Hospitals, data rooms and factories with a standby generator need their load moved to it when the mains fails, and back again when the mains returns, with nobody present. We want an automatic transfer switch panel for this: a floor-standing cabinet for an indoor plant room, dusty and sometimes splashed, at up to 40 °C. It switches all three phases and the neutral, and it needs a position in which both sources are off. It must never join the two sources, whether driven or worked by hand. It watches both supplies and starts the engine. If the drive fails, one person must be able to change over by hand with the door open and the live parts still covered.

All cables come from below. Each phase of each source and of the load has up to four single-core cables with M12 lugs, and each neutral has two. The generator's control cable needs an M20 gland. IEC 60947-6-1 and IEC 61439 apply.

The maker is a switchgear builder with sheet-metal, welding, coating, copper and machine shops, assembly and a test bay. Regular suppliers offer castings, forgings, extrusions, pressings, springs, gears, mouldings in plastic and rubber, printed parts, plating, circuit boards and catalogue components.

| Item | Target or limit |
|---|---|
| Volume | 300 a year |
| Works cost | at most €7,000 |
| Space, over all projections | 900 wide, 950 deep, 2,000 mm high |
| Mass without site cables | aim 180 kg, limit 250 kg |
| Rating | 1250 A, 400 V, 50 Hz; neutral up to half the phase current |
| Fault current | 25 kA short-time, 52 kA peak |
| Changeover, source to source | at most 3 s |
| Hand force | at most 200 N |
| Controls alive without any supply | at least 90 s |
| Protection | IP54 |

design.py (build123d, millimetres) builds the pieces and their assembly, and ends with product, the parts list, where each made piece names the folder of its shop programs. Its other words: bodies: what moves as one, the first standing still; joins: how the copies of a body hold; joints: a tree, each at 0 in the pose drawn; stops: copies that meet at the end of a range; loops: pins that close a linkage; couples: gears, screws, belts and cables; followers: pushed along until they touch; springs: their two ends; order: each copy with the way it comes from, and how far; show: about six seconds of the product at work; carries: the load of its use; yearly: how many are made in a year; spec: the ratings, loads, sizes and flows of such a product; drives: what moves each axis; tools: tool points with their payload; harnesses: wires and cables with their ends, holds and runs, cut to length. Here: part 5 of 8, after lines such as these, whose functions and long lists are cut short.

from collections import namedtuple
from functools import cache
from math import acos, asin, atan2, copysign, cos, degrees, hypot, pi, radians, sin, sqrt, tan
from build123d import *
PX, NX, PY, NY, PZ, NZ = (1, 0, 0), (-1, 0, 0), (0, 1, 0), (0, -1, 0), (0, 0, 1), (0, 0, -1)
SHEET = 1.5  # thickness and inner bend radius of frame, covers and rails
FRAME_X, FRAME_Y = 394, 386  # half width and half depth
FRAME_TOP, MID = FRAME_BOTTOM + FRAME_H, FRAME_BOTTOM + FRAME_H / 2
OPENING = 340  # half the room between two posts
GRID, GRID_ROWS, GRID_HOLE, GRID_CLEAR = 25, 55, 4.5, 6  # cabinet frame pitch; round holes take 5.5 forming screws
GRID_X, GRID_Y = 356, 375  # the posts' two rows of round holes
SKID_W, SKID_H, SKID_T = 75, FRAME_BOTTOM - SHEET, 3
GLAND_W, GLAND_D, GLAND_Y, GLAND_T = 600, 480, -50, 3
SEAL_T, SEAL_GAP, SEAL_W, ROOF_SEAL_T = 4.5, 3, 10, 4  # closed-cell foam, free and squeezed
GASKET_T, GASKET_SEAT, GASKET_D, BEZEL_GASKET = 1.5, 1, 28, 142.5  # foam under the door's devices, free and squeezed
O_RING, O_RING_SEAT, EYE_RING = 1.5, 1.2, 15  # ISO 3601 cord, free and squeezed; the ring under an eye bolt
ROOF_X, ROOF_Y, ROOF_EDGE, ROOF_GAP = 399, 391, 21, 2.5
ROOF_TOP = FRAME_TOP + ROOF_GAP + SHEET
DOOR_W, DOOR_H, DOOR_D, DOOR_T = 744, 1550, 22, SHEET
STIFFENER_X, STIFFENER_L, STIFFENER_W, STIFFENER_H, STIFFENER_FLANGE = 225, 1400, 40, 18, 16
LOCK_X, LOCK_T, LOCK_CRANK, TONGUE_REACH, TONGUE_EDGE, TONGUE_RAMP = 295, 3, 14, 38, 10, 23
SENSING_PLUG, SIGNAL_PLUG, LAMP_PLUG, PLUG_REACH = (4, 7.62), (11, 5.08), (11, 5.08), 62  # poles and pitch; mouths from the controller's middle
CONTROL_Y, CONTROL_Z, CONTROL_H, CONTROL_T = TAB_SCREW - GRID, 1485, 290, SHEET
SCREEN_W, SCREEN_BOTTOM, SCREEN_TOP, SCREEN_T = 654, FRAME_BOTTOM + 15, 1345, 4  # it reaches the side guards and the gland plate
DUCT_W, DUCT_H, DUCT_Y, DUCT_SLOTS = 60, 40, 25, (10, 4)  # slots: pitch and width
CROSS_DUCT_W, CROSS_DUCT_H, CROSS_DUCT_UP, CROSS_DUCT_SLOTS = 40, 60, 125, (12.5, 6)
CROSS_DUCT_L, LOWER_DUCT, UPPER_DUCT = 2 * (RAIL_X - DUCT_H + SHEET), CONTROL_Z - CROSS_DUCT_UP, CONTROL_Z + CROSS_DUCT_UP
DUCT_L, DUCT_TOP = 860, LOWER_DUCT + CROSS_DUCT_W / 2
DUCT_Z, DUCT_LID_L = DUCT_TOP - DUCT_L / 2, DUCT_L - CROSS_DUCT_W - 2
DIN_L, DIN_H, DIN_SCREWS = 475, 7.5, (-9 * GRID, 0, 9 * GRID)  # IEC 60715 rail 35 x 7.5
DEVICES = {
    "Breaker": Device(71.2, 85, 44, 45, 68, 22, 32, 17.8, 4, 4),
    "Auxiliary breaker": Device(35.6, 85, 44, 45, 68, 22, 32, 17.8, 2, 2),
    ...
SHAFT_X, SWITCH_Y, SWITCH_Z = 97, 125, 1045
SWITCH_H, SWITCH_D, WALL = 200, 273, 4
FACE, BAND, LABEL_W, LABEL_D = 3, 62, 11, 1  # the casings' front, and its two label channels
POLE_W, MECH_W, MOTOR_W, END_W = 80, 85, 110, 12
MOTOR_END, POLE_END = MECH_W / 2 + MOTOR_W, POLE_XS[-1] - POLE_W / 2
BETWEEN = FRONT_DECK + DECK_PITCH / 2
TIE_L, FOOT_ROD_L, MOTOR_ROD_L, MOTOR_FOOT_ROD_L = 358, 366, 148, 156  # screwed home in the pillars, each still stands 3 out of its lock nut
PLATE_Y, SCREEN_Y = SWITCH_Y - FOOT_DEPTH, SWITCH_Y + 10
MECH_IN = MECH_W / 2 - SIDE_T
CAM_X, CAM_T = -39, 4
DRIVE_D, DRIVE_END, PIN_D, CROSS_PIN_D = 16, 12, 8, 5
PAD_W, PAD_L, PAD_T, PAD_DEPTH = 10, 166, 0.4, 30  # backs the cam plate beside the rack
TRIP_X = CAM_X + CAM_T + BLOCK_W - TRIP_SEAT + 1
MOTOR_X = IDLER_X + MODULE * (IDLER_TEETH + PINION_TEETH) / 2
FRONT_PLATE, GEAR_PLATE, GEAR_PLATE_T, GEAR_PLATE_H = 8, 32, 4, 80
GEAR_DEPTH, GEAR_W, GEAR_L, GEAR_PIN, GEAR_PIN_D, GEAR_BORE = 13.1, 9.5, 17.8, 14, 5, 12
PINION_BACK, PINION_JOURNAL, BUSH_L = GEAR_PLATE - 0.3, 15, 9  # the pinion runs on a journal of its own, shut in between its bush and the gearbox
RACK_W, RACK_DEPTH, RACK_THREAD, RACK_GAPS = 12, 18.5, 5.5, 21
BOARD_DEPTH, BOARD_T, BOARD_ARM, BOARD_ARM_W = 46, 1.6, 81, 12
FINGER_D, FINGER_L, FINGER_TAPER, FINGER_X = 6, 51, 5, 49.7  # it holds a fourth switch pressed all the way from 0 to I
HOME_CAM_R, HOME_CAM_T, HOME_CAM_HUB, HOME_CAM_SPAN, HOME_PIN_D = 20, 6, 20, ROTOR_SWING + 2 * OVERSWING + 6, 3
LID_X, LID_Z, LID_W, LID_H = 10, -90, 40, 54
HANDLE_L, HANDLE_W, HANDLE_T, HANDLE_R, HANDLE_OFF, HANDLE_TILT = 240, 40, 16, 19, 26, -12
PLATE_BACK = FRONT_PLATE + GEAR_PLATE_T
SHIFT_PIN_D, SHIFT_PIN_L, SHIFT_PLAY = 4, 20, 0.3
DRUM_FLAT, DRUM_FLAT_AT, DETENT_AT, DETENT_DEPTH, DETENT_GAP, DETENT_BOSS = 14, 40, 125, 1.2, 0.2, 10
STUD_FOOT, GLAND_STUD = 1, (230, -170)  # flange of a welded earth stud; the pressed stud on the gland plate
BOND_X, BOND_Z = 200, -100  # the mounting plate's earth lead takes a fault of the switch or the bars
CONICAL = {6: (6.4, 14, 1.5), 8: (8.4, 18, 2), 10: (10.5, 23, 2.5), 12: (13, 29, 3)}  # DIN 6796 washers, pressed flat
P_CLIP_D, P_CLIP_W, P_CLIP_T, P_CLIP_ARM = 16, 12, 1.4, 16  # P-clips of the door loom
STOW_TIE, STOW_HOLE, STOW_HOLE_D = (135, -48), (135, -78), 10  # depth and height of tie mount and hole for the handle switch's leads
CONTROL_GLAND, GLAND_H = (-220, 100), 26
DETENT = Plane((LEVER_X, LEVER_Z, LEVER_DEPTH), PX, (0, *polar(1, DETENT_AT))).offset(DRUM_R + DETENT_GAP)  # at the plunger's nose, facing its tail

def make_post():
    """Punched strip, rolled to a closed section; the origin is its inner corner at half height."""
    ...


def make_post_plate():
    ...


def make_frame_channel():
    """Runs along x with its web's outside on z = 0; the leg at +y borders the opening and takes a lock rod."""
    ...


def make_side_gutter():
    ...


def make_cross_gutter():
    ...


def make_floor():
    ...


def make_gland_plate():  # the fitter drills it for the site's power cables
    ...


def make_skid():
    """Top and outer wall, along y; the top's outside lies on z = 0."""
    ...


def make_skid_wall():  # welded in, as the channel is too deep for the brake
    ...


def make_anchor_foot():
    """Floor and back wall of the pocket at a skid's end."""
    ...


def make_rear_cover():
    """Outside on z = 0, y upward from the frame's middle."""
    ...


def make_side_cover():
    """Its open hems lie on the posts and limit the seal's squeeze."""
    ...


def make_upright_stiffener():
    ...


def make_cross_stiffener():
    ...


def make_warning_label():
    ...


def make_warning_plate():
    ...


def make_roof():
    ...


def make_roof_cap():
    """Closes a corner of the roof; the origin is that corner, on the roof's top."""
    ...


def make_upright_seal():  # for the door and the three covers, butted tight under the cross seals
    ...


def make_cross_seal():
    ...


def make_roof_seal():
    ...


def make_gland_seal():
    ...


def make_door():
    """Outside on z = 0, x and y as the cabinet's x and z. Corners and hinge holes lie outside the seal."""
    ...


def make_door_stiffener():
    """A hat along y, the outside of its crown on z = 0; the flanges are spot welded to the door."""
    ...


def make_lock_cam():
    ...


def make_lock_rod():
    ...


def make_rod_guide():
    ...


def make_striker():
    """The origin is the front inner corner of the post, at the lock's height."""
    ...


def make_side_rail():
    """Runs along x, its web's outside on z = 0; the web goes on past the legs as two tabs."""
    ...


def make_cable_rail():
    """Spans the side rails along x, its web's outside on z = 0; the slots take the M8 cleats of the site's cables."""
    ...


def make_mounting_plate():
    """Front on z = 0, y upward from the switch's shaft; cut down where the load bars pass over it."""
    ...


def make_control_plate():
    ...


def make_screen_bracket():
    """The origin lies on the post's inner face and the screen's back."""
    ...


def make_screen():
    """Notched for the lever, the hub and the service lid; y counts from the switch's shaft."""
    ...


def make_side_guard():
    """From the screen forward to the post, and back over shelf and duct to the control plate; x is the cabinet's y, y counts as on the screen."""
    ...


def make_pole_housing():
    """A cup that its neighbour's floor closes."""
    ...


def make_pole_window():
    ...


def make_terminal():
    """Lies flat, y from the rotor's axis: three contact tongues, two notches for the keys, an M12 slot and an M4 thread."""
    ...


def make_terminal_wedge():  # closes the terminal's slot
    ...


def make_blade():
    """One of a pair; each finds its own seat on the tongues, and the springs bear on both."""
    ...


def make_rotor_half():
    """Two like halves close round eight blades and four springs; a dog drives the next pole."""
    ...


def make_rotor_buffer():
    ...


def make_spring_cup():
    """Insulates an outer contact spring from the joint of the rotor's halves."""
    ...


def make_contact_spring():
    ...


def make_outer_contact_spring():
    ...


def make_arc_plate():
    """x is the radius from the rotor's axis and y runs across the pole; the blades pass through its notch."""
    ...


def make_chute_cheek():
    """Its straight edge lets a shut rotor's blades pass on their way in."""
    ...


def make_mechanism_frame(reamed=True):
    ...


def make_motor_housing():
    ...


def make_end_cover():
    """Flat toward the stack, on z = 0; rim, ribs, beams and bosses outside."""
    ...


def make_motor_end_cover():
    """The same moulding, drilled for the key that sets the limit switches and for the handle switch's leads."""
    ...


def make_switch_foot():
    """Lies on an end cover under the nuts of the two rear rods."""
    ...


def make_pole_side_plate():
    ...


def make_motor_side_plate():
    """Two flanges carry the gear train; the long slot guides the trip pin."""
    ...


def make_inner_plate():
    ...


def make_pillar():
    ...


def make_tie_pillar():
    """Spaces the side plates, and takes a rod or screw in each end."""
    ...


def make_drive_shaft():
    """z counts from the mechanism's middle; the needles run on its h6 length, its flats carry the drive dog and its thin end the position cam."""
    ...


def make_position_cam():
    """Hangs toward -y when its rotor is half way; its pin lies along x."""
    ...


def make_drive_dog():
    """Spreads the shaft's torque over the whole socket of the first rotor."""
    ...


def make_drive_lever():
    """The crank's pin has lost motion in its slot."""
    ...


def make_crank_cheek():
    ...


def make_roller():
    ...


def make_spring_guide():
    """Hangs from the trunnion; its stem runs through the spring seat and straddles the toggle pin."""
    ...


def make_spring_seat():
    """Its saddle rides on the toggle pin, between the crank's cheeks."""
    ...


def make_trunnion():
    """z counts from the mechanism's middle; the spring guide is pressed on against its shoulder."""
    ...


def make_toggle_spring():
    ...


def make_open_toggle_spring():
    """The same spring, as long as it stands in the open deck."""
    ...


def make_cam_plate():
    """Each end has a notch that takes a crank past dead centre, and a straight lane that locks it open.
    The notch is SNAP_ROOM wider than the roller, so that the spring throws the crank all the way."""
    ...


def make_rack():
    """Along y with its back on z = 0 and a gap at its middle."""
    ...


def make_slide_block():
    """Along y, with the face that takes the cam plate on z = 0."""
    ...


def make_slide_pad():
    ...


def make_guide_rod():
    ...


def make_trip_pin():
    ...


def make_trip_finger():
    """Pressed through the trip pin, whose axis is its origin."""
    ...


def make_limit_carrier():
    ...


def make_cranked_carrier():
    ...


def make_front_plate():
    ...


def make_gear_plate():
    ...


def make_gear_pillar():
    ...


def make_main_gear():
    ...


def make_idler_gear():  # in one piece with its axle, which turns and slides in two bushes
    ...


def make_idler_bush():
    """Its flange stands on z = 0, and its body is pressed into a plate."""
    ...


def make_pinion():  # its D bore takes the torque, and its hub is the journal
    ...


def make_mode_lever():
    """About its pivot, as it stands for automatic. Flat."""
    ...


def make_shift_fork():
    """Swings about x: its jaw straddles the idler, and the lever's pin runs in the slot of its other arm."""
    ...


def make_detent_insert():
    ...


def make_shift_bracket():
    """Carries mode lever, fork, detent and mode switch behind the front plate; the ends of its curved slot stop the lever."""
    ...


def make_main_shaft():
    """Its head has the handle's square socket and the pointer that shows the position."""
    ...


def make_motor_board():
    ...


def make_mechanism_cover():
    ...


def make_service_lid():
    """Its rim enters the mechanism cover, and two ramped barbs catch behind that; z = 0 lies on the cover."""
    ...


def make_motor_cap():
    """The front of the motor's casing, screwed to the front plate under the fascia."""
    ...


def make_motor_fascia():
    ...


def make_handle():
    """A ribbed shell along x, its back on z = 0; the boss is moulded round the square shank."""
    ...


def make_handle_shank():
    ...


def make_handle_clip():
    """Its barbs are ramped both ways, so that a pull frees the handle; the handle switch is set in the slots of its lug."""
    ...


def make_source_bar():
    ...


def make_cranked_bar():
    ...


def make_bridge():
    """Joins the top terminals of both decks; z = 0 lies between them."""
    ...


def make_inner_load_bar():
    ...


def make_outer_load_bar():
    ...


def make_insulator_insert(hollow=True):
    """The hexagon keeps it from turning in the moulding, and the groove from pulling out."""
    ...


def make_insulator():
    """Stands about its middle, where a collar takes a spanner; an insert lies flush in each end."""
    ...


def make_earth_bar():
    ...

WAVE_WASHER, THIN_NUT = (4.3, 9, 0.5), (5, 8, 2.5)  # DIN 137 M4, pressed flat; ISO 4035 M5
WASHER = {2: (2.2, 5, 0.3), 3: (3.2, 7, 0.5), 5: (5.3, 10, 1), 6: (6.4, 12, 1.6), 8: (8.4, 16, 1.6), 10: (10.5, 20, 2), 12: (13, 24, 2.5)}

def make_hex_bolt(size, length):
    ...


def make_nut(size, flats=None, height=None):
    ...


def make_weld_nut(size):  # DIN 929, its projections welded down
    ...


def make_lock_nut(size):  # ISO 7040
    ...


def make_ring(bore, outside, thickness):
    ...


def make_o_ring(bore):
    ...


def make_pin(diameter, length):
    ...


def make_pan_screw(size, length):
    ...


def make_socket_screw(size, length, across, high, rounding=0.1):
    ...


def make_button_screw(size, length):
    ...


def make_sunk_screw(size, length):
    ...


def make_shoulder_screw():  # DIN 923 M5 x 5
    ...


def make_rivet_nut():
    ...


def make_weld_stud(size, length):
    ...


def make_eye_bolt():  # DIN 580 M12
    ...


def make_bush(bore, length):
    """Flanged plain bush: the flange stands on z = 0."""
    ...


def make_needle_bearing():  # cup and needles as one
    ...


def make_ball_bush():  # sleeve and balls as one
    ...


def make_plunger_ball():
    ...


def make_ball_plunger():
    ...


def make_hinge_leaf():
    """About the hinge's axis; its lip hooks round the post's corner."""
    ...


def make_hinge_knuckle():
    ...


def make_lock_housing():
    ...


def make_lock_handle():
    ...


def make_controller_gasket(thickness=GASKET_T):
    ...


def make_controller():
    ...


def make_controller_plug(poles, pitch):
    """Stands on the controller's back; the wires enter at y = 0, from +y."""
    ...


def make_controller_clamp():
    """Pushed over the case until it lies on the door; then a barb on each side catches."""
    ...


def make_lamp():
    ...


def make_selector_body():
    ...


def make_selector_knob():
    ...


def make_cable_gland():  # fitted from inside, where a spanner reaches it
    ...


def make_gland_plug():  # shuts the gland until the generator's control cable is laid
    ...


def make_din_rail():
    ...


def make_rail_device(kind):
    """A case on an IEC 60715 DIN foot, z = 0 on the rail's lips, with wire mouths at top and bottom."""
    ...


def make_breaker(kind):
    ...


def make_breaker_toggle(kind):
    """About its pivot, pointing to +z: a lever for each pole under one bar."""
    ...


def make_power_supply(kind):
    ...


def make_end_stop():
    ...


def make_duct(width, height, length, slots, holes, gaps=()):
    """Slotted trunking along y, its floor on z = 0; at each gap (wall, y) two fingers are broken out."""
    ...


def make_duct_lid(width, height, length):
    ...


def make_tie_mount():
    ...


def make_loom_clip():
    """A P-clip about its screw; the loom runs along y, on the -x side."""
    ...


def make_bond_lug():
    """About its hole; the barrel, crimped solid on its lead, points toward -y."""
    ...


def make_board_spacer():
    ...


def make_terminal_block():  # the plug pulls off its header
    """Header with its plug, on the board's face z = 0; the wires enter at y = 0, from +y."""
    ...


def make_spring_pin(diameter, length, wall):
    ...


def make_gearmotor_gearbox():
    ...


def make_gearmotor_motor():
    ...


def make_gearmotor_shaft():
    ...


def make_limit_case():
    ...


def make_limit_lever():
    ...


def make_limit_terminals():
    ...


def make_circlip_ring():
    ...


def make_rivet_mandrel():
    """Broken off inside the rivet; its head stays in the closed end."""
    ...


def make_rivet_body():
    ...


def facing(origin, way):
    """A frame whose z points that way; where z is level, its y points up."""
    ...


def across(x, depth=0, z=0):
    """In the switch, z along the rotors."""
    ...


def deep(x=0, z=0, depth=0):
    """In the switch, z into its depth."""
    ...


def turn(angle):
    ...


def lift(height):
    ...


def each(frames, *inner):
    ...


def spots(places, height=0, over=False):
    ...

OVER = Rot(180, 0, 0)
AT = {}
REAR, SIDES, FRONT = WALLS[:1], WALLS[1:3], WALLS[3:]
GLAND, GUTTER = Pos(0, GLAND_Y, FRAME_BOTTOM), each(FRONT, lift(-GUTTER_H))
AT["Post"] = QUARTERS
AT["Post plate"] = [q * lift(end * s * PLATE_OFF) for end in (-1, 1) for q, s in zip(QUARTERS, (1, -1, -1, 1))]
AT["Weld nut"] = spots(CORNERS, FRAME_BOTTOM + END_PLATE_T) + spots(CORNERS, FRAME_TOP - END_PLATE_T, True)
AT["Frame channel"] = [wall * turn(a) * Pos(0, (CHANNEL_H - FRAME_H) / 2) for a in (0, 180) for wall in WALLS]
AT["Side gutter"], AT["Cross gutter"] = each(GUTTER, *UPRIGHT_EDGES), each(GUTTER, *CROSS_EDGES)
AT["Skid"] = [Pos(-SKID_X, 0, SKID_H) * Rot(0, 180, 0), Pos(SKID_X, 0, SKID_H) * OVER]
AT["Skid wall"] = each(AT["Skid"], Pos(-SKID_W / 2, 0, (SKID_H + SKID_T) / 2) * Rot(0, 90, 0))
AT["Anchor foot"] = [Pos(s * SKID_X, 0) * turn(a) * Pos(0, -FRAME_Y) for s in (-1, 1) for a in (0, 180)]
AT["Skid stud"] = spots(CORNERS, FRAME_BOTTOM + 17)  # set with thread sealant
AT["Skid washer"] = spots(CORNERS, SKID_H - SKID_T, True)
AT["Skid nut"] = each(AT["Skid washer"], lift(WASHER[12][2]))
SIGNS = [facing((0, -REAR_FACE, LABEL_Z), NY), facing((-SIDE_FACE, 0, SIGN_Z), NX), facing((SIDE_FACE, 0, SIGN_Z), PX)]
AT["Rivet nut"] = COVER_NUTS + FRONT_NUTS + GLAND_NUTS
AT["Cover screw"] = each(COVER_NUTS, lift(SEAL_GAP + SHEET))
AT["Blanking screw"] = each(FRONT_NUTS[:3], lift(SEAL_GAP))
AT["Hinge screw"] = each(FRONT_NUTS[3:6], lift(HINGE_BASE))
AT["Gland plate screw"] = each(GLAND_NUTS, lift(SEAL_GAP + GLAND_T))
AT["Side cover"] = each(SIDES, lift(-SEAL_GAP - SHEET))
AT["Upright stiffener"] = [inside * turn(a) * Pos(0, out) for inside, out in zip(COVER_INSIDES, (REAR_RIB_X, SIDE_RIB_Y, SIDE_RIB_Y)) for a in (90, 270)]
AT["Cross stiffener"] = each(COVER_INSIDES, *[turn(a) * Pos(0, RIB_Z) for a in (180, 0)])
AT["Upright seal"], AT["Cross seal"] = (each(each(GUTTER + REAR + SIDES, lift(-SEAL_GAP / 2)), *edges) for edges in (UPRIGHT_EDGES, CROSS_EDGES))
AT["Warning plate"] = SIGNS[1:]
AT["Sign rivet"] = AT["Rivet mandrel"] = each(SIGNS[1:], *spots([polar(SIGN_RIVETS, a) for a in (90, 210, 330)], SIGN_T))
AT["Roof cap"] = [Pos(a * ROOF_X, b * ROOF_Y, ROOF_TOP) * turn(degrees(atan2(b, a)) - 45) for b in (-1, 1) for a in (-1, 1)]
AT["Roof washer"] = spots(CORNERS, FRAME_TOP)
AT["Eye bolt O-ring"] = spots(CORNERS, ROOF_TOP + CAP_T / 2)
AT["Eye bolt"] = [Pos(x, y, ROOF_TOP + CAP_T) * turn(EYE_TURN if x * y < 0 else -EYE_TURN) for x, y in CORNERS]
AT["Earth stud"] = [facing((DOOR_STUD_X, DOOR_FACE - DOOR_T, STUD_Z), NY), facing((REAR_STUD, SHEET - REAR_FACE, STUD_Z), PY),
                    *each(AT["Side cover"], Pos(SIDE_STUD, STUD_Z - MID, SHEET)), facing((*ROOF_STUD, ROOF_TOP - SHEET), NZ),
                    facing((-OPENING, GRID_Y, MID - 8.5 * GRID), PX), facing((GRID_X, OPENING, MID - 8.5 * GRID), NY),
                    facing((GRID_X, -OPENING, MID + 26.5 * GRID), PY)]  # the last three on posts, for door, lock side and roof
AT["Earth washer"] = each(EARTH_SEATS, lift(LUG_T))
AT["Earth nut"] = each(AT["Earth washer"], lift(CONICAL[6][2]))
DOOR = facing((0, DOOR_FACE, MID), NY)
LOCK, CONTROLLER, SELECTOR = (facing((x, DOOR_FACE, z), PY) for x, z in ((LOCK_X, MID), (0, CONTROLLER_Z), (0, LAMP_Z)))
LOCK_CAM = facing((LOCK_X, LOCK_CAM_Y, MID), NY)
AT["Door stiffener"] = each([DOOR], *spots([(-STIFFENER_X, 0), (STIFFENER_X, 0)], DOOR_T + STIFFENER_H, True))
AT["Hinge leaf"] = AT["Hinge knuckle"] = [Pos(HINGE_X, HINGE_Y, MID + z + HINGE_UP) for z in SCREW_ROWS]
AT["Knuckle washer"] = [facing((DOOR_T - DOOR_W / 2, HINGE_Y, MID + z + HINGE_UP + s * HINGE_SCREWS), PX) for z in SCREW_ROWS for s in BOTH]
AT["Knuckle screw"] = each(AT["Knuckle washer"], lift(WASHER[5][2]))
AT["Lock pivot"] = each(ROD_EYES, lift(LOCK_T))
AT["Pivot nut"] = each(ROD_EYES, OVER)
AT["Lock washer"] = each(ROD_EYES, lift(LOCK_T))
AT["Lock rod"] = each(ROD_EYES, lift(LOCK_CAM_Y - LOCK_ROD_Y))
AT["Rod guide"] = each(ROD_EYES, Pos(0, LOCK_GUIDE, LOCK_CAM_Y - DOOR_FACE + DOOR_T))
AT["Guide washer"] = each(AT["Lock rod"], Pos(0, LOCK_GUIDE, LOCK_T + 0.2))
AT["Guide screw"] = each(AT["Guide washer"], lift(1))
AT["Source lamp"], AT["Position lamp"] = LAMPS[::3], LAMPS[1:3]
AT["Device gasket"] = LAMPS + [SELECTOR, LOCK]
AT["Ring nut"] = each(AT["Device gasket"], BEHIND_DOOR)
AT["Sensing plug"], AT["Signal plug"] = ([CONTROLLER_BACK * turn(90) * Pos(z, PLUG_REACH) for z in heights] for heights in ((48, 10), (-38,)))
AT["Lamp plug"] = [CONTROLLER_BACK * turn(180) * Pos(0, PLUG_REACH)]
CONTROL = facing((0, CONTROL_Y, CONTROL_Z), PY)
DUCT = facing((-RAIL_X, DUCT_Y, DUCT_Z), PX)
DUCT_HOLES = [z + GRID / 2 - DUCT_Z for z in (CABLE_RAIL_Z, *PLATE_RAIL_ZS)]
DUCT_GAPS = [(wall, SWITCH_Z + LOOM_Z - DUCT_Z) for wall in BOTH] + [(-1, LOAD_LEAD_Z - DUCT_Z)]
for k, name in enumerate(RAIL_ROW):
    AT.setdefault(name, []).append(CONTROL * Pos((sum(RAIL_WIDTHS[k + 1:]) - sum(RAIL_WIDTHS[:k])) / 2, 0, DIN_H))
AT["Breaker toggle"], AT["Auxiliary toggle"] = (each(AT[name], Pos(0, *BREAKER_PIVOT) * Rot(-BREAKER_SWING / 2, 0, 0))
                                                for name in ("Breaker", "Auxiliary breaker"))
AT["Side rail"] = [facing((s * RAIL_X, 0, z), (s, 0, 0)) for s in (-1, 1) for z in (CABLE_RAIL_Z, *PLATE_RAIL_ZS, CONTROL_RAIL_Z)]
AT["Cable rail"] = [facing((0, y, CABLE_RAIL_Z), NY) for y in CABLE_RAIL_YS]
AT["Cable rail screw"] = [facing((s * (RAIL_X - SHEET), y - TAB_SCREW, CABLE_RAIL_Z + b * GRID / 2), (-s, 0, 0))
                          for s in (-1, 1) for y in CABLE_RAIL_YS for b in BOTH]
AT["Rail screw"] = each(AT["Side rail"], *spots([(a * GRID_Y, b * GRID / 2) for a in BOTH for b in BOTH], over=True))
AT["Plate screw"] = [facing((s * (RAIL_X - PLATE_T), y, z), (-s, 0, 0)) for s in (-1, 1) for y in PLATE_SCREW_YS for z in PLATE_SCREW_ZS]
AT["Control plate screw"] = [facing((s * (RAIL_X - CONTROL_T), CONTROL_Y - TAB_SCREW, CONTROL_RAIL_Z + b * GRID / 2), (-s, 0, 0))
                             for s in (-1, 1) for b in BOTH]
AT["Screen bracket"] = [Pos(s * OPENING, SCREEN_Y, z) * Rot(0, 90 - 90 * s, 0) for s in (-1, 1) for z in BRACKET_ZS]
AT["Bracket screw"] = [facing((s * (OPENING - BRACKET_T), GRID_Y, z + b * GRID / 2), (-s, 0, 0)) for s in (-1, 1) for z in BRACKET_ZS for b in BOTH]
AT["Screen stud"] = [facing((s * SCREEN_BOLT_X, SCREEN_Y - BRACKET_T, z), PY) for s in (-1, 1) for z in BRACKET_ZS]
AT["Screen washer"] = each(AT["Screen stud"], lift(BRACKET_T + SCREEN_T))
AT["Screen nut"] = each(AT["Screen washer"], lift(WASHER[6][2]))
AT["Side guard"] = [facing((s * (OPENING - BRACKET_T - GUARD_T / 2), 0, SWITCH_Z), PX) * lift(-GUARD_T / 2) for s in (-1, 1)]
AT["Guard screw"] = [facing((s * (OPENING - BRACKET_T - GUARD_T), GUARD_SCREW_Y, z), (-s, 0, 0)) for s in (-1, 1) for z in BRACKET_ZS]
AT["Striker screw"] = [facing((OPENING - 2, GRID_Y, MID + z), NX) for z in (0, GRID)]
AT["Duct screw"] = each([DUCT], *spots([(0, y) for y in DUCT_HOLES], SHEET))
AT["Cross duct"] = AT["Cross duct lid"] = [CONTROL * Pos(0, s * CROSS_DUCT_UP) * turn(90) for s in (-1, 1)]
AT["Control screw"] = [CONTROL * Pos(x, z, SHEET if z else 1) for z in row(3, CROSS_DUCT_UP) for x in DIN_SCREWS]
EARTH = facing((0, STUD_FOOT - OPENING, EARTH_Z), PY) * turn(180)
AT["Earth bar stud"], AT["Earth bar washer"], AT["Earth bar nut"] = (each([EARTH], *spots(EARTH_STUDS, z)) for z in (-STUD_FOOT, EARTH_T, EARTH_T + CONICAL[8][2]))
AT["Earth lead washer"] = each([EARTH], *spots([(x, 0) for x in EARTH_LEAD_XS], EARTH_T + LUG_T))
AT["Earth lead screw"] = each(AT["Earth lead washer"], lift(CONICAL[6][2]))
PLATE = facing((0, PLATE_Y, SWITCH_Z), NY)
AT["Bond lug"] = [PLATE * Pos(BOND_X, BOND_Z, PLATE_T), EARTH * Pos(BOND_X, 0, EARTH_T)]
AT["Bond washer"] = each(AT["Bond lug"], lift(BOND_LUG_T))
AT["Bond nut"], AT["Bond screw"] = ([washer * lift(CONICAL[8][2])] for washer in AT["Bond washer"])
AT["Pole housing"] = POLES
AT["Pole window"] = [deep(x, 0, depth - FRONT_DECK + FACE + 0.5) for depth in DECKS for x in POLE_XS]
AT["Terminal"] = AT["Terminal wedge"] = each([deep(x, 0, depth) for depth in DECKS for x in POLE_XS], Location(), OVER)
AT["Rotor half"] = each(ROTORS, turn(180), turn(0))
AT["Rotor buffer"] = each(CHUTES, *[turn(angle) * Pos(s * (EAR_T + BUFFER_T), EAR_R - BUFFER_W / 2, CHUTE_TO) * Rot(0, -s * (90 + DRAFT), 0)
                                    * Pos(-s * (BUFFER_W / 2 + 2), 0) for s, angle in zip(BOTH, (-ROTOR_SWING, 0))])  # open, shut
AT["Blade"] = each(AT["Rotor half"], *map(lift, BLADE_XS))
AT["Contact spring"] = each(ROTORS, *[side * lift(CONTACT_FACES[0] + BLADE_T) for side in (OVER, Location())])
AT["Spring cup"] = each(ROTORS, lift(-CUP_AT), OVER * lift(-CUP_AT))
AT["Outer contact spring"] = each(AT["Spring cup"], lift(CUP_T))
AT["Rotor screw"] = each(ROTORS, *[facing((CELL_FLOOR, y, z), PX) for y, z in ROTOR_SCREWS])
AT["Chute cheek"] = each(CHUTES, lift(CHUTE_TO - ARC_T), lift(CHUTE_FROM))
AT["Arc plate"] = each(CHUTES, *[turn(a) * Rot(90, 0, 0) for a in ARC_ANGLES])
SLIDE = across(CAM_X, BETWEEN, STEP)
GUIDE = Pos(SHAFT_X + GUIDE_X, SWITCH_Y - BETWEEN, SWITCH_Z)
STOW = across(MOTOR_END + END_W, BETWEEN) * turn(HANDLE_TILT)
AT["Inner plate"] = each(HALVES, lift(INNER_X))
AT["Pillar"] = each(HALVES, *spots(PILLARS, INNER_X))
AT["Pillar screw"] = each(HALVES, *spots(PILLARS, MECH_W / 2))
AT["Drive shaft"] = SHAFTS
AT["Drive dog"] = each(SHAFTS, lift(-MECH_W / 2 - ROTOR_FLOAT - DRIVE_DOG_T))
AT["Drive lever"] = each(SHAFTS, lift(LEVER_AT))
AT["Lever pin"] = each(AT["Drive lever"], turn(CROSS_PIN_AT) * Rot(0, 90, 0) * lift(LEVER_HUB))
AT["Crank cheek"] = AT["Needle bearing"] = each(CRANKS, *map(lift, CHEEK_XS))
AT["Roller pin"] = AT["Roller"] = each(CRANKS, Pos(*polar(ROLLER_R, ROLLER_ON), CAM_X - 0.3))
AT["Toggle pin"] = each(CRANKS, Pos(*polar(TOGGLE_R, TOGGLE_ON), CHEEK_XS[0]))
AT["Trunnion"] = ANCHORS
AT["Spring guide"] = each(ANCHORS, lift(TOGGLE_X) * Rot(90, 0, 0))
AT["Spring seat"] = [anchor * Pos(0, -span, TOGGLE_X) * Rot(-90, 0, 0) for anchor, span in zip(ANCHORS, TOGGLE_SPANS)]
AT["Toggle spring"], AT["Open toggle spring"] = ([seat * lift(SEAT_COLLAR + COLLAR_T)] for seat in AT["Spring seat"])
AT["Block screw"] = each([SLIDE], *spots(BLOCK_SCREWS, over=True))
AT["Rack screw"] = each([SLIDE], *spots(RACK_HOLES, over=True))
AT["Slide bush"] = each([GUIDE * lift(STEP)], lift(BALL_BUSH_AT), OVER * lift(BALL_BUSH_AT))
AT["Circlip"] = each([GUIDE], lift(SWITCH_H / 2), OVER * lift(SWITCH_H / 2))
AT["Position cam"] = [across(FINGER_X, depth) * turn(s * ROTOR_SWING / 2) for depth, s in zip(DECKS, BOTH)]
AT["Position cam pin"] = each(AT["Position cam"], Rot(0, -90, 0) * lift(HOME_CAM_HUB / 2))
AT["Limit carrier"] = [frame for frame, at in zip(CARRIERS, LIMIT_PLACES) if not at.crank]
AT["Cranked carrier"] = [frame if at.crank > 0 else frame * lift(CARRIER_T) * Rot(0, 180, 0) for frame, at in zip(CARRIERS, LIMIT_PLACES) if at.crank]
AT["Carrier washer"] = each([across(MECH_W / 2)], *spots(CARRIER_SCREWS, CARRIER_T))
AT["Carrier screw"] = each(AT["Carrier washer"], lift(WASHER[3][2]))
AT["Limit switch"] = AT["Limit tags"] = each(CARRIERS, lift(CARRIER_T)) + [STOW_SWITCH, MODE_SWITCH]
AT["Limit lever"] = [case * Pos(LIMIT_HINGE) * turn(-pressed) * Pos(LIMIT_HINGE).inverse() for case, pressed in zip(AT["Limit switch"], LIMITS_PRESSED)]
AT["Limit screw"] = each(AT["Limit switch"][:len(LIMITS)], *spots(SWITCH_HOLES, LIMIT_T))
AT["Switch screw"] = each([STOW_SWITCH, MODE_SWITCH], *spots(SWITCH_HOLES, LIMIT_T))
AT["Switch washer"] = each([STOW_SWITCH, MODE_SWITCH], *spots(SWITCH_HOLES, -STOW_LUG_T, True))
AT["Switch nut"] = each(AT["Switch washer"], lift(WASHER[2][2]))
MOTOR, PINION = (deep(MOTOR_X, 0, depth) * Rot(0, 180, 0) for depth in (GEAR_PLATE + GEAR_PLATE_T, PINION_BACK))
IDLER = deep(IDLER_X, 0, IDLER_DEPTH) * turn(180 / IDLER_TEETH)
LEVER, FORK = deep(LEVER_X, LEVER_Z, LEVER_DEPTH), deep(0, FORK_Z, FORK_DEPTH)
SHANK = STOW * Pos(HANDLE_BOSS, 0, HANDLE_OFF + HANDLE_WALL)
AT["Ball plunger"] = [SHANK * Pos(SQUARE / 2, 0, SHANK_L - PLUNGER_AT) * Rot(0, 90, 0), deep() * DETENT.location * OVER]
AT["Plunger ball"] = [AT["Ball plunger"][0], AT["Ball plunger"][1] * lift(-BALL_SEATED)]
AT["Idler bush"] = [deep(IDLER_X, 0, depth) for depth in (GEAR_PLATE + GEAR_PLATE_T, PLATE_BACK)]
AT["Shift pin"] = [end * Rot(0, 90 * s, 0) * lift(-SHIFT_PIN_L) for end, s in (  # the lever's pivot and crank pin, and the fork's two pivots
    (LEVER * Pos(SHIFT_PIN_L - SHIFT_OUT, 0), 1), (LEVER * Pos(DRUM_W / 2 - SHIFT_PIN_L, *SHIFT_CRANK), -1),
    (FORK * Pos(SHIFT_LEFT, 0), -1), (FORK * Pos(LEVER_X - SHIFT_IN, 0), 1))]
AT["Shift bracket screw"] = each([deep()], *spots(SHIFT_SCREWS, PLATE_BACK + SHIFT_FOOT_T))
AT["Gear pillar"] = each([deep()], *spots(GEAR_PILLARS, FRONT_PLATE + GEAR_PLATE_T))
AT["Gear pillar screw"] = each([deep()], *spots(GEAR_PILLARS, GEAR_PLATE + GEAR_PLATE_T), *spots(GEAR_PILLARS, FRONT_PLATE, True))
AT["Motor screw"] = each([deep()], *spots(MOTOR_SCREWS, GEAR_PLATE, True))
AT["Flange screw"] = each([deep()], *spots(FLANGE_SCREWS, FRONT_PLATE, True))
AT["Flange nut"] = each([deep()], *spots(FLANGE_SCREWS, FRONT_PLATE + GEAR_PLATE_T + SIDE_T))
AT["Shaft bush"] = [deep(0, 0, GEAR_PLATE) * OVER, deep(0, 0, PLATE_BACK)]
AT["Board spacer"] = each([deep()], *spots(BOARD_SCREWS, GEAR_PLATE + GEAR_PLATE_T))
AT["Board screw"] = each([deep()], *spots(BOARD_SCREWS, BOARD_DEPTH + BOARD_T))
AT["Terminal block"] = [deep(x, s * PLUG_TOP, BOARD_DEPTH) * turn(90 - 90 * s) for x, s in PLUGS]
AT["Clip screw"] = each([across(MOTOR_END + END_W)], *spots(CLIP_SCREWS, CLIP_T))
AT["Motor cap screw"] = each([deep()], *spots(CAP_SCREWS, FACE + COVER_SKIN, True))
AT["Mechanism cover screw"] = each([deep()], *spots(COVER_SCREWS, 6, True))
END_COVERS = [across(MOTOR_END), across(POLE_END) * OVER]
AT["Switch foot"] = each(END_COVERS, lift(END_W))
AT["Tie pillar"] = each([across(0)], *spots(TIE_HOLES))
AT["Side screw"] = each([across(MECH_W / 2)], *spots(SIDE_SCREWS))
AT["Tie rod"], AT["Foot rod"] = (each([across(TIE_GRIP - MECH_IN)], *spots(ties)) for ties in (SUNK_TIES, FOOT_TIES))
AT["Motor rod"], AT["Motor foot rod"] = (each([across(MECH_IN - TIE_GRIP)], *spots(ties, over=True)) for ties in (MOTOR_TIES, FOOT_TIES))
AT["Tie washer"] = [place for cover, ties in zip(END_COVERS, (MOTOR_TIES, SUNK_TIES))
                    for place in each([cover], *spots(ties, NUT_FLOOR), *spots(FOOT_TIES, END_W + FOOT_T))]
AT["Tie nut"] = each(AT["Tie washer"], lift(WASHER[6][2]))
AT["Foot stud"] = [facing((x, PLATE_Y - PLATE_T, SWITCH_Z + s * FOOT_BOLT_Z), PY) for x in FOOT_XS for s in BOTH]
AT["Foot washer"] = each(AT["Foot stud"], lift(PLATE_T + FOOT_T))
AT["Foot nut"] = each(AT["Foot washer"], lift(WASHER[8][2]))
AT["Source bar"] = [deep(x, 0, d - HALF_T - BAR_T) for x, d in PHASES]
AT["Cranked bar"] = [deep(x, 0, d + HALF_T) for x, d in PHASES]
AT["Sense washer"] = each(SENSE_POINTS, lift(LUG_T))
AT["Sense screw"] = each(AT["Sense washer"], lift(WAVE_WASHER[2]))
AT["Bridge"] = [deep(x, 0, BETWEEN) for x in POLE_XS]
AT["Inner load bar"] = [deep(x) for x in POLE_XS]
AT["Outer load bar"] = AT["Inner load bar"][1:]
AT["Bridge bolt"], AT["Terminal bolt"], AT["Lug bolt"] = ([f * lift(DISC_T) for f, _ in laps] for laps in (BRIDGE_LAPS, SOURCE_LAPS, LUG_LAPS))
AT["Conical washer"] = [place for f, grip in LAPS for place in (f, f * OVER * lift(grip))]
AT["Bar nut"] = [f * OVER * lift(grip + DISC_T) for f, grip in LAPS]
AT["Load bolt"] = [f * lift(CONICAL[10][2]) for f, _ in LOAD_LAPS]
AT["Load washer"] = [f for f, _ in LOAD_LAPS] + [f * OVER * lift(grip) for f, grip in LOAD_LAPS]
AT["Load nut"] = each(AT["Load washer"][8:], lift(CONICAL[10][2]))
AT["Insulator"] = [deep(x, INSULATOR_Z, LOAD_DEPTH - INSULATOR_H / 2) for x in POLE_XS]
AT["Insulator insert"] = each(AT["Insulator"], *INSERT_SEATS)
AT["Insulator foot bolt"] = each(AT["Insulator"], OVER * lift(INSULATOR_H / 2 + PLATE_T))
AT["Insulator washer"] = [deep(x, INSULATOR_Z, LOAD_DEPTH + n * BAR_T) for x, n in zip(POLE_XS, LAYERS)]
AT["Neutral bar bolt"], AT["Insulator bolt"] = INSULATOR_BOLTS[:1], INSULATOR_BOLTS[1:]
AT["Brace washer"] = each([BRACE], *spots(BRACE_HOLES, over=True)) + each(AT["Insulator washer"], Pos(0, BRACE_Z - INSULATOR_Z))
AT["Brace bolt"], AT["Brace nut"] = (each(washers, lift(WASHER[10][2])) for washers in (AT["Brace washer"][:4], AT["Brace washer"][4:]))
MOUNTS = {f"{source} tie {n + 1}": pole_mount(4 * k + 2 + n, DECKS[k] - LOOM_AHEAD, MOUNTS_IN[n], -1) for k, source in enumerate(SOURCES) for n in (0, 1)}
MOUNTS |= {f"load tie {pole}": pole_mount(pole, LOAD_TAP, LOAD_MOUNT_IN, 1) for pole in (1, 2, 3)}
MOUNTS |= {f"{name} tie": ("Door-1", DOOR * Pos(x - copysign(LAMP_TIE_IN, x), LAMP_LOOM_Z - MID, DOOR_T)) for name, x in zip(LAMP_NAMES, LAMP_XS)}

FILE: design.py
MOUNTS |= {f"Cross duct-{k} tie": (f"Cross duct-{k}", duct * turn(-90) * Pos(CROSS_DUCT_L / 2 - 22, 0, SHEET)) for k, duct in enumerate(AT["Cross duct"], 1)}
MOUNTS["handle tie"] = ("Motor end cover-1", across(MOTOR_END + WALL, *STOW_TIE) * turn(90))
AT["Tie mount"] = [frame for _, frame in MOUNTS.values()]
AT["Loom clip"] = [facing((-OPENING, GRID_Y, MID + 26 * GRID), PX), *each([DOOR], *spots([(-STIFFENER_X, k * GRID) for k in (19, 21)], DOOR_T + STIFFENER_H))]
AT["Loom clip screw"] = each(AT["Loom clip"], lift(2 * P_CLIP_T))


def placed(piece, name):
    return [place * piece for place in AT[name]]


if __name__ == "__main__":
    assembly = Compound(children=[
        lift(SKID_H) * make_floor(),  # Floor-1
        *placed(make_post(), "Post"),  # Post
        *placed(make_post_plate(), "Post plate"),  # Post plate
        *placed(make_weld_nut(12), "Weld nut"),  # Weld nut
        *placed(make_frame_channel(), "Frame channel"),  # Frame channel
        *placed(make_side_gutter(), "Side gutter"),  # Side gutter
        *placed(make_cross_gutter(), "Cross gutter"),  # Cross gutter
        *placed(make_rivet_nut(), "Rivet nut"),  # Rivet nut
        *placed(make_skid(), "Skid"),  # Skid
        *placed(make_skid_wall(), "Skid wall"),  # Skid wall
        *placed(make_anchor_foot(), "Anchor foot"),  # Anchor foot
        *placed(make_pin(12, -45), "Skid stud"),  # Skid stud
        *placed(make_ring(*WASHER[12]), "Skid washer"),  # Skid washer
        *placed(make_nut(12), "Skid nut"),  # Skid nut
        GLAND * lift(SEAL_GAP) * make_gland_plate(),  # Gland plate-1
        GLAND * lift(SEAL_GAP / 2) * make_gland_seal(),  # Gland seal-1
        *placed(make_pan_screw(6, 16), "Gland plate screw"),  # Gland plate screw
        GLAND * Pos(*CONTROL_GLAND, SEAL_GAP + GLAND_T) * make_cable_gland(),  # Cable gland-1
        GLAND * Pos(*CONTROL_GLAND, SEAL_GAP + GLAND_T + O_RING_SEAT / 2) * make_o_ring(20),  # Gland O-ring-1
        GLAND * Pos(*CONTROL_GLAND, SEAL_GAP) * OVER * make_nut(20, 26, 6),  # Gland nut-1
        GLAND * Pos(*CONTROL_GLAND, SEAL_GAP + GLAND_T + GLAND_H) * make_gland_plug(),  # Gland plug-1
        REAR[0] * lift(-SEAL_GAP - SHEET) * make_rear_cover(),  # Rear cover-1
        *placed(make_side_cover(), "Side cover"),  # Side cover
        *placed(make_upright_stiffener(), "Upright stiffener"),  # Upright stiffener
        *placed(make_cross_stiffener(), "Cross stiffener"),  # Cross stiffener
        *placed(make_upright_seal(), "Upright seal"),  # Upright seal
        *placed(make_cross_seal(), "Cross seal"),  # Cross seal
        *placed(make_pan_screw(6, 16), "Cover screw"),  # Cover screw
        SIGNS[0] * make_warning_label(),  # Warning label-1
        *placed(make_warning_plate(), "Warning plate"),  # Warning plate
        *placed(make_rivet_body(), "Sign rivet"),  # Sign rivet
        *placed(make_rivet_mandrel(), "Rivet mandrel"),  # Rivet mandrel
        *placed(make_weld_stud(6, 16), "Earth stud"),  # Earth stud
        GLAND * Pos(*GLAND_STUD, SEAL_GAP) * make_pin(6, 16),  # Gland plate stud-1
        *placed(make_ring(*CONICAL[6]), "Earth washer"),  # Earth washer
        *placed(make_nut(6), "Earth nut"),  # Earth nut
        lift(ROOF_TOP) * OVER * make_roof(),  # Roof-1
        lift(FRAME_TOP + ROOF_GAP / 2) * make_roof_seal(),  # Roof seal-1
        *placed(make_roof_cap(), "Roof cap"),  # Roof cap
        *placed(make_ring(*WASHER[12]), "Roof washer"),  # Roof washer
        *placed(make_o_ring(EYE_RING), "Eye bolt O-ring"),  # Eye bolt O-ring
        *placed(make_eye_bolt(), "Eye bolt"),  # Eye bolt
        DOOR * make_door(),  # Door-1
        *placed(make_door_stiffener(), "Door stiffener"),  # Door stiffener
        *placed(make_hinge_leaf(), "Hinge leaf"),  # Hinge leaf
        *placed(make_hinge_knuckle(), "Hinge knuckle"),  # Hinge knuckle
        *placed(make_pan_screw(6, 16), "Hinge screw"),  # Hinge screw
        *placed(make_pan_screw(6, 16), "Blanking screw"),  # Blanking screw
        *placed(make_ring(*WASHER[5]), "Knuckle washer"),  # Knuckle washer
        *placed(make_button_screw(5, 8), "Knuckle screw"),  # Knuckle screw
        LOCK * make_lock_housing(),  # Lock housing-1
        LOCK * make_lock_handle(),  # Lock handle-1
        LOCK_CAM * make_lock_cam(),  # Lock cam-1
        LOCK_CAM * lift(LOCK_T) * make_ring(5.3, 15, 1.2),  # Cam washer-1
        LOCK_CAM * lift(LOCK_T + 1.2) * make_button_screw(5, 10),  # Cam screw-1
        *placed(make_lock_rod(), "Lock rod"),  # Lock rod
        *placed(make_ring(*WASHER[8]), "Lock washer"),  # Lock washer
        *placed(make_shoulder_screw(), "Lock pivot"),  # Lock pivot
        *placed(make_nut(*THIN_NUT), "Pivot nut"),  # Pivot nut
        *placed(make_rod_guide(), "Rod guide"),  # Rod guide
        *placed(make_ring(4.3, 12, 1), "Guide washer"),  # Guide washer
        *placed(make_pan_screw(4, 8), "Guide screw"),  # Guide screw
        Pos(OPENING, FRAME_Y, MID) * make_striker(),  # Striker-1
        *placed(make_pan_screw(5.5, 13), "Striker screw"),  # Striker screw
        CONTROLLER * make_controller(),  # Controller-1
        CONTROLLER * make_controller_gasket(),  # Controller gasket-1
        CONTROLLER * lift(-DOOR_T) * make_controller_clamp(),  # Controller clamp-1
        *placed(make_controller_plug(*SENSING_PLUG), "Sensing plug"),  # Sensing plug
        *placed(make_controller_plug(*SIGNAL_PLUG), "Signal plug"),  # Signal plug
        *placed(make_controller_plug(*LAMP_PLUG), "Lamp plug"),  # Lamp plug
        *placed(make_lamp(), "Source lamp"),  # Source lamp
        *placed(make_lamp(), "Position lamp"),  # Position lamp
        SELECTOR * make_selector_body(),  # Selector body-1
        SELECTOR * make_selector_knob(),  # Selector knob-1
        *placed(make_ring(22, GASKET_D, GASKET_T), "Device gasket"),  # Device gasket
        *placed(make_nut(22, 27, 5), "Ring nut"),  # Ring nut
        *placed(make_side_rail(), "Side rail"),  # Side rail
        *placed(make_pan_screw(5.5, 13), "Rail screw"),  # Rail screw
        *placed(make_cable_rail(), "Cable rail"),  # Cable rail
        *placed(make_pan_screw(5.5, 13), "Cable rail screw"),  # Cable rail screw
        PLATE * make_mounting_plate(),  # Mounting plate-1
        *placed(make_pan_screw(5.5, 13), "Plate screw"),  # Plate screw
        facing((0, CONTROL_Y, CONTROL_Z), NY) * make_control_plate(),  # Control plate-1
        *placed(make_pan_screw(5.5, 13), "Control plate screw"),  # Control plate screw
        CONTROL * make_din_rail(),  # DIN rail-1
        *placed(make_pan_screw(4.2, 9.5), "Control screw"),  # Control screw
        *placed(make_breaker(DEVICES["Breaker"]), "Breaker"),  # Breaker
        *placed(make_breaker_toggle(DEVICES["Breaker"]), "Breaker toggle"),  # Breaker toggle
        *placed(make_breaker(DEVICES["Auxiliary breaker"]), "Auxiliary breaker"),  # Auxiliary breaker
        *placed(make_breaker_toggle(DEVICES["Auxiliary breaker"]), "Auxiliary toggle"),  # Auxiliary toggle
        *placed(make_rail_device(DEVICES["Supply relay"]), "Supply relay"),  # Supply relay
        *placed(make_power_supply(DEVICES["Power supply"]), "Power supply"),  # Power supply
        *placed(make_power_supply(DEVICES["Buffer module"]), "Buffer module"),  # Buffer module
        *placed(make_rail_device(DEVICES["Rail terminal"]), "Rail terminal"),  # Rail terminal
        *placed(make_rail_device(DEVICES["Earth terminal"]), "Earth terminal"),  # Earth terminal
        *placed(make_end_stop(), "End stop"),  # End stop
        DUCT * make_duct(DUCT_W, DUCT_H, DUCT_L, DUCT_SLOTS, DUCT_HOLES, DUCT_GAPS),  # Duct-1
        DUCT * Pos(0, (DUCT_LID_L - DUCT_L) / 2) * make_duct_lid(DUCT_W, DUCT_H, DUCT_LID_L),  # Duct lid-1
        *placed(make_pan_screw(5.5, 13), "Duct screw"),  # Duct screw
        *placed(make_duct(CROSS_DUCT_W, CROSS_DUCT_H, CROSS_DUCT_L, CROSS_DUCT_SLOTS, DIN_SCREWS), "Cross duct"),  # Cross duct
        *placed(make_duct_lid(CROSS_DUCT_W, CROSS_DUCT_H, CROSS_DUCT_L), "Cross duct lid"),  # Cross duct lid
        *placed(make_loom_clip(), "Loom clip"),  # Loom clip
        *placed(make_pan_screw(5.5, 13), "Loom clip screw"),  # Loom clip screw
        *placed(make_screen_bracket(), "Screen bracket"),  # Screen bracket
        *placed(make_pan_screw(5.5, 13), "Bracket screw"),  # Bracket screw
        *placed(make_pin(6, 16), "Screen stud"),  # Screen stud
        facing((0, SCREEN_Y + SCREEN_T, SWITCH_Z), NY) * make_screen(),  # Screen-1
        *placed(make_ring(*WASHER[6]), "Screen washer"),  # Screen washer
        *placed(make_lock_nut(6), "Screen nut"),  # Screen nut
        *placed(make_side_guard(), "Side guard"),  # Side guard
        *placed(make_pan_screw(4.2, 9.5), "Guard screw"),  # Guard screw
        EARTH * make_earth_bar(),  # Earth bar-1
        *placed(make_weld_stud(8, 20), "Earth bar stud"),  # Earth bar stud
        *placed(make_ring(*CONICAL[8]), "Earth bar washer"),  # Earth bar washer
        *placed(make_nut(8), "Earth bar nut"),  # Earth bar nut
        *placed(make_ring(*CONICAL[6]), "Earth lead washer"),  # Earth lead washer
        *placed(make_hex_bolt(6, 10), "Earth lead screw"),  # Earth lead screw
        PLATE * Pos(BOND_X, BOND_Z) * make_pin(8, 20),  # Bond stud-1
        *placed(make_bond_lug(), "Bond lug"),  # Bond lug
        *placed(make_ring(*CONICAL[8]), "Bond washer"),  # Bond washer
        *placed(make_nut(8), "Bond nut"),  # Bond nut
        *placed(make_hex_bolt(8, 16), "Bond screw"),  # Bond screw
        *placed(make_pole_housing(), "Pole housing"),  # Pole housing
        *placed(make_pole_window(), "Pole window"),  # Pole window
        *placed(make_terminal(), "Terminal"),  # Terminal
        *placed(make_terminal_wedge(), "Terminal wedge"),  # Terminal wedge
        *placed(make_rotor_half(), "Rotor half"),  # Rotor half
        *placed(make_rotor_buffer(), "Rotor buffer"),  # Rotor buffer
        *placed(make_blade(), "Blade"),  # Blade
        *placed(make_contact_spring(), "Contact spring"),  # Contact spring
        *placed(make_outer_contact_spring(), "Outer contact spring"),  # Outer contact spring

        *placed(make_spring_cup(), "Spring cup"),  # Spring cup
        *placed(make_pan_screw(2.9, 25), "Rotor screw"),  # Rotor screw
        *placed(make_chute_cheek(), "Chute cheek"),  # Chute cheek
        *placed(make_arc_plate(), "Arc plate"),  # Arc plate
        across(-MECH_W / 2) * make_pole_side_plate(),  # Pole side plate-1
        across(MECH_IN) * make_motor_side_plate(),  # Motor side plate-1
        across(-MECH_IN) * make_mechanism_frame(),  # Mechanism frame-1
        *placed(make_inner_plate(), "Inner plate"),  # Inner plate
        *placed(make_pillar(), "Pillar"),  # Pillar
        *placed(make_button_screw(6, 12), "Pillar screw"),  # Pillar screw
        *placed(make_tie_pillar(), "Tie pillar"),  # Tie pillar
        *placed(make_button_screw(6, 12), "Side screw"),  # Side screw
        *placed(make_drive_shaft(), "Drive shaft"),  # Drive shaft
        *placed(make_drive_dog(), "Drive dog"),  # Drive dog
        *placed(make_drive_lever(), "Drive lever"),  # Drive lever
        *placed(make_spring_pin(5, 28, 1), "Lever pin"),  # Lever pin
        *placed(make_position_cam(), "Position cam"),  # Position cam
        *placed(make_spring_pin(HOME_PIN_D, HOME_CAM_HUB, 0.6), "Position cam pin"),  # Position cam pin
        *placed(make_crank_cheek(), "Crank cheek"),  # Crank cheek
        *placed(make_needle_bearing(), "Needle bearing"),  # Needle bearing
        *placed(make_pin(PIN_D, 60), "Roller pin"),  # Roller pin
        *placed(make_pin(PIN_D, 40), "Toggle pin"),  # Toggle pin
        *placed(make_roller(), "Roller"),  # Roller
        *placed(make_spring_guide(), "Spring guide"),  # Spring guide
        *placed(make_toggle_spring(), "Toggle spring"),  # Toggle spring
        *placed(make_open_toggle_spring(), "Open toggle spring"),  # Open toggle spring
        *placed(make_spring_seat(), "Spring seat"),  # Spring seat
        *placed(make_trunnion(), "Trunnion"),  # Trunnion
        SLIDE * make_cam_plate(),  # Cam plate-1
        SLIDE * Pos(BETWEEN - RACK_DEPTH, 0, CAM_T) * make_rack(),  # Rack-1
        *placed(make_sunk_screw(4, 8), "Rack screw"),  # Rack screw
        SLIDE * lift(CAM_T) * make_slide_block(),  # Slide block-1
        *placed(make_sunk_screw(5, 16), "Block screw"),  # Block screw
        *placed(make_ball_bush(), "Slide bush"),  # Slide bush
        across(-MECH_IN, PAD_DEPTH) * make_slide_pad(),  # Slide pad-1
        SLIDE * lift(TRIP_X - CAM_X) * make_trip_pin(),  # Trip pin-1
        SLIDE * lift(FINGER_X - CAM_X) * Rot(-90, 0, 0) * make_trip_finger(),  # Trip finger-1
        GUIDE * make_guide_rod(),  # Guide rod-1
        *placed(make_circlip_ring(), "Circlip"),  # Circlip
        *placed(make_limit_case(), "Limit switch"),  # Limit switch
        *placed(make_limit_terminals(), "Limit tags"),  # Limit tags
        *placed(make_limit_lever(), "Limit lever"),  # Limit lever
        *placed(make_limit_carrier(), "Limit carrier"),  # Limit carrier
        *placed(make_cranked_carrier(), "Cranked carrier"),  # Cranked carrier
        *placed(make_ring(*WASHER[3]), "Carrier washer"),  # Carrier washer
        *placed(make_socket_screw(3, 8, 5.5, 3), "Carrier screw"),  # Carrier screw
        *placed(make_socket_screw(2, 10, 3.8, 2), "Limit screw"),  # Limit screw
        *placed(make_socket_screw(2, 14, 3.8, 2), "Switch screw"),  # Switch screw
        *placed(make_ring(*WASHER[2]), "Switch washer"),  # Switch washer
        *placed(make_nut(2, 4, 1.6), "Switch nut"),  # Switch nut
        deep(0, 0, FRONT_PLATE) * make_front_plate(),  # Front plate-1
        *placed(make_sunk_screw(5, 12), "Flange screw"),  # Flange screw
        *placed(make_weld_nut(5), "Flange nut"),  # Flange nut
        deep(0, 0, GEAR_PLATE) * make_gear_plate(),  # Gear plate-1
        *placed(make_gear_pillar(), "Gear pillar"),  # Gear pillar
        *placed(make_sunk_screw(5, 12), "Gear pillar screw"),  # Gear pillar screw
        *placed(make_bush(GEAR_BORE, BUSH_L), "Shaft bush"),  # Shaft bush
        deep() * make_main_shaft(),  # Main shaft-1
        deep(0, 0, GEAR_DEPTH) * make_main_gear(),  # Main gear-1
        deep(0, 12, GEAR_DEPTH + GEAR_PIN) * Rot(-90, 0, 0) * make_spring_pin(GEAR_PIN_D, 24, 1),  # Gear pin-1
        IDLER * make_idler_gear(),  # Idler gear-1
        *placed(make_idler_bush(), "Idler bush"),  # Idler bush
        PINION * make_pinion(),  # Pinion-1
        deep(MOTOR_X, 0, PLATE_BACK) * make_bush(PINION_JOURNAL, BUSH_L),  # Pinion bush-1
        MOTOR * make_gearmotor_motor(),  # Gearmotor-1
        MOTOR * make_gearmotor_gearbox(),  # Gearbox-1
        MOTOR * make_gearmotor_shaft(),  # Gearmotor shaft-1
        *placed(make_sunk_screw(5, 12), "Motor screw"),  # Motor screw
        deep() * make_shift_bracket(),  # Shift bracket-1
        deep() * DETENT.location * lift(DETENT_BOSS) * make_detent_insert(),  # Detent insert-1
        *placed(make_socket_screw(4, 12, 7, 4), "Shift bracket screw"),  # Shift bracket screw
        LEVER * make_mode_lever(),  # Mode lever-1
        FORK * make_shift_fork(),  # Shift fork-1
        *placed(make_pin(SHIFT_PIN_D, SHIFT_PIN_L), "Shift pin"),  # Shift pin
        deep(0, 0, BOARD_DEPTH) * make_motor_board(),  # Motor board-1
        *placed(make_board_spacer(), "Board spacer"),  # Board spacer
        *placed(make_pan_screw(3, 6), "Board screw"),  # Board screw
        *placed(make_terminal_block(), "Terminal block"),  # Terminal block
        deep() * make_mechanism_cover(),  # Mechanism cover-1
        *placed(make_socket_screw(4, 6, 7, 4), "Mechanism cover screw"),  # Mechanism cover screw
        deep(LID_X, LID_Z, FACE) * make_service_lid(),  # Service lid-1
        across(MECH_W / 2) * make_motor_housing(),  # Motor housing-1
        deep() * make_motor_cap(),  # Motor cap-1
        *placed(make_button_screw(4, 6), "Motor cap screw"),  # Motor cap screw
        deep(MECH_W / 2, 0, FACE) * make_motor_fascia(),  # Motor fascia-1
        END_COVERS[0] * make_motor_end_cover(),  # Motor end cover-1
        END_COVERS[1] * make_end_cover(),  # End cover-1
        *placed(make_switch_foot(), "Switch foot"),  # Switch foot
        *placed(make_pin(6, -TIE_L), "Tie rod"),  # Tie rod
        *placed(make_pin(6, -FOOT_ROD_L), "Foot rod"),  # Foot rod
        *placed(make_pin(6, -MOTOR_ROD_L), "Motor rod"),  # Motor rod
        *placed(make_pin(6, -MOTOR_FOOT_ROD_L), "Motor foot rod"),  # Motor foot rod
        *placed(make_ring(*WASHER[6]), "Tie washer"),  # Tie washer
        *placed(make_lock_nut(6), "Tie nut"),  # Tie nut
        *placed(make_pin(8, 20), "Foot stud"),  # Foot stud
        *placed(make_ring(*WASHER[8]), "Foot washer"),  # Foot washer
        *placed(make_lock_nut(8), "Foot nut"),  # Foot nut
        STOW * make_handle_clip(),  # Handle clip-1
        *placed(make_pan_screw(4.2, 13), "Clip screw"),  # Clip screw
        STOW * lift(HANDLE_OFF) * make_handle(),  # Handle-1
        SHANK * make_handle_shank(),  # Handle shank-1
        *placed(make_ball_plunger(), "Ball plunger"),  # Ball plunger
        *placed(make_plunger_ball(), "Plunger ball"),  # Plunger ball
        *placed(make_source_bar(), "Source bar"),  # Source bar
        *placed(make_cranked_bar(), "Cranked bar"),  # Cranked bar
        *placed(make_ring(*WAVE_WASHER), "Sense washer"),  # Sense washer
        *placed(make_pan_screw(4, 6), "Sense screw"),  # Sense screw
        *placed(make_tie_mount(), "Tie mount"),  # Tie mount
        *placed(make_bridge(), "Bridge"),  # Bridge
        *placed(make_inner_load_bar(), "Inner load bar"),  # Inner load bar
        *placed(make_outer_load_bar(), "Outer load bar"),  # Outer load bar
        *placed(make_hex_bolt(12, 50), "Bridge bolt"),  # Bridge bolt
        *placed(make_hex_bolt(12, 50), "Terminal bolt"),  # Terminal bolt
        *placed(make_hex_bolt(12, 40), "Lug bolt"),  # Lug bolt
        *placed(make_ring(*CONICAL[12]), "Conical washer"),  # Conical washer
        *placed(make_nut(12), "Bar nut"),  # Bar nut
        *placed(make_hex_bolt(10, 40), "Load bolt"),  # Load bolt
        *placed(make_ring(*CONICAL[10]), "Load washer"),  # Load washer
        *placed(make_nut(10), "Load nut"),  # Load nut
        *placed(make_insulator(), "Insulator"),  # Insulator
        *placed(make_insulator_insert(), "Insulator insert"),  # Insulator insert
        *placed(make_hex_bolt(10, 16), "Insulator foot bolt"),  # Insulator foot bolt
        *placed(make_ring(*WASHER[10]), "Insulator washer"),  # Insulator washer
        *placed(make_hex_bolt(10, 25), "Insulator bolt"),  # Insulator bolt
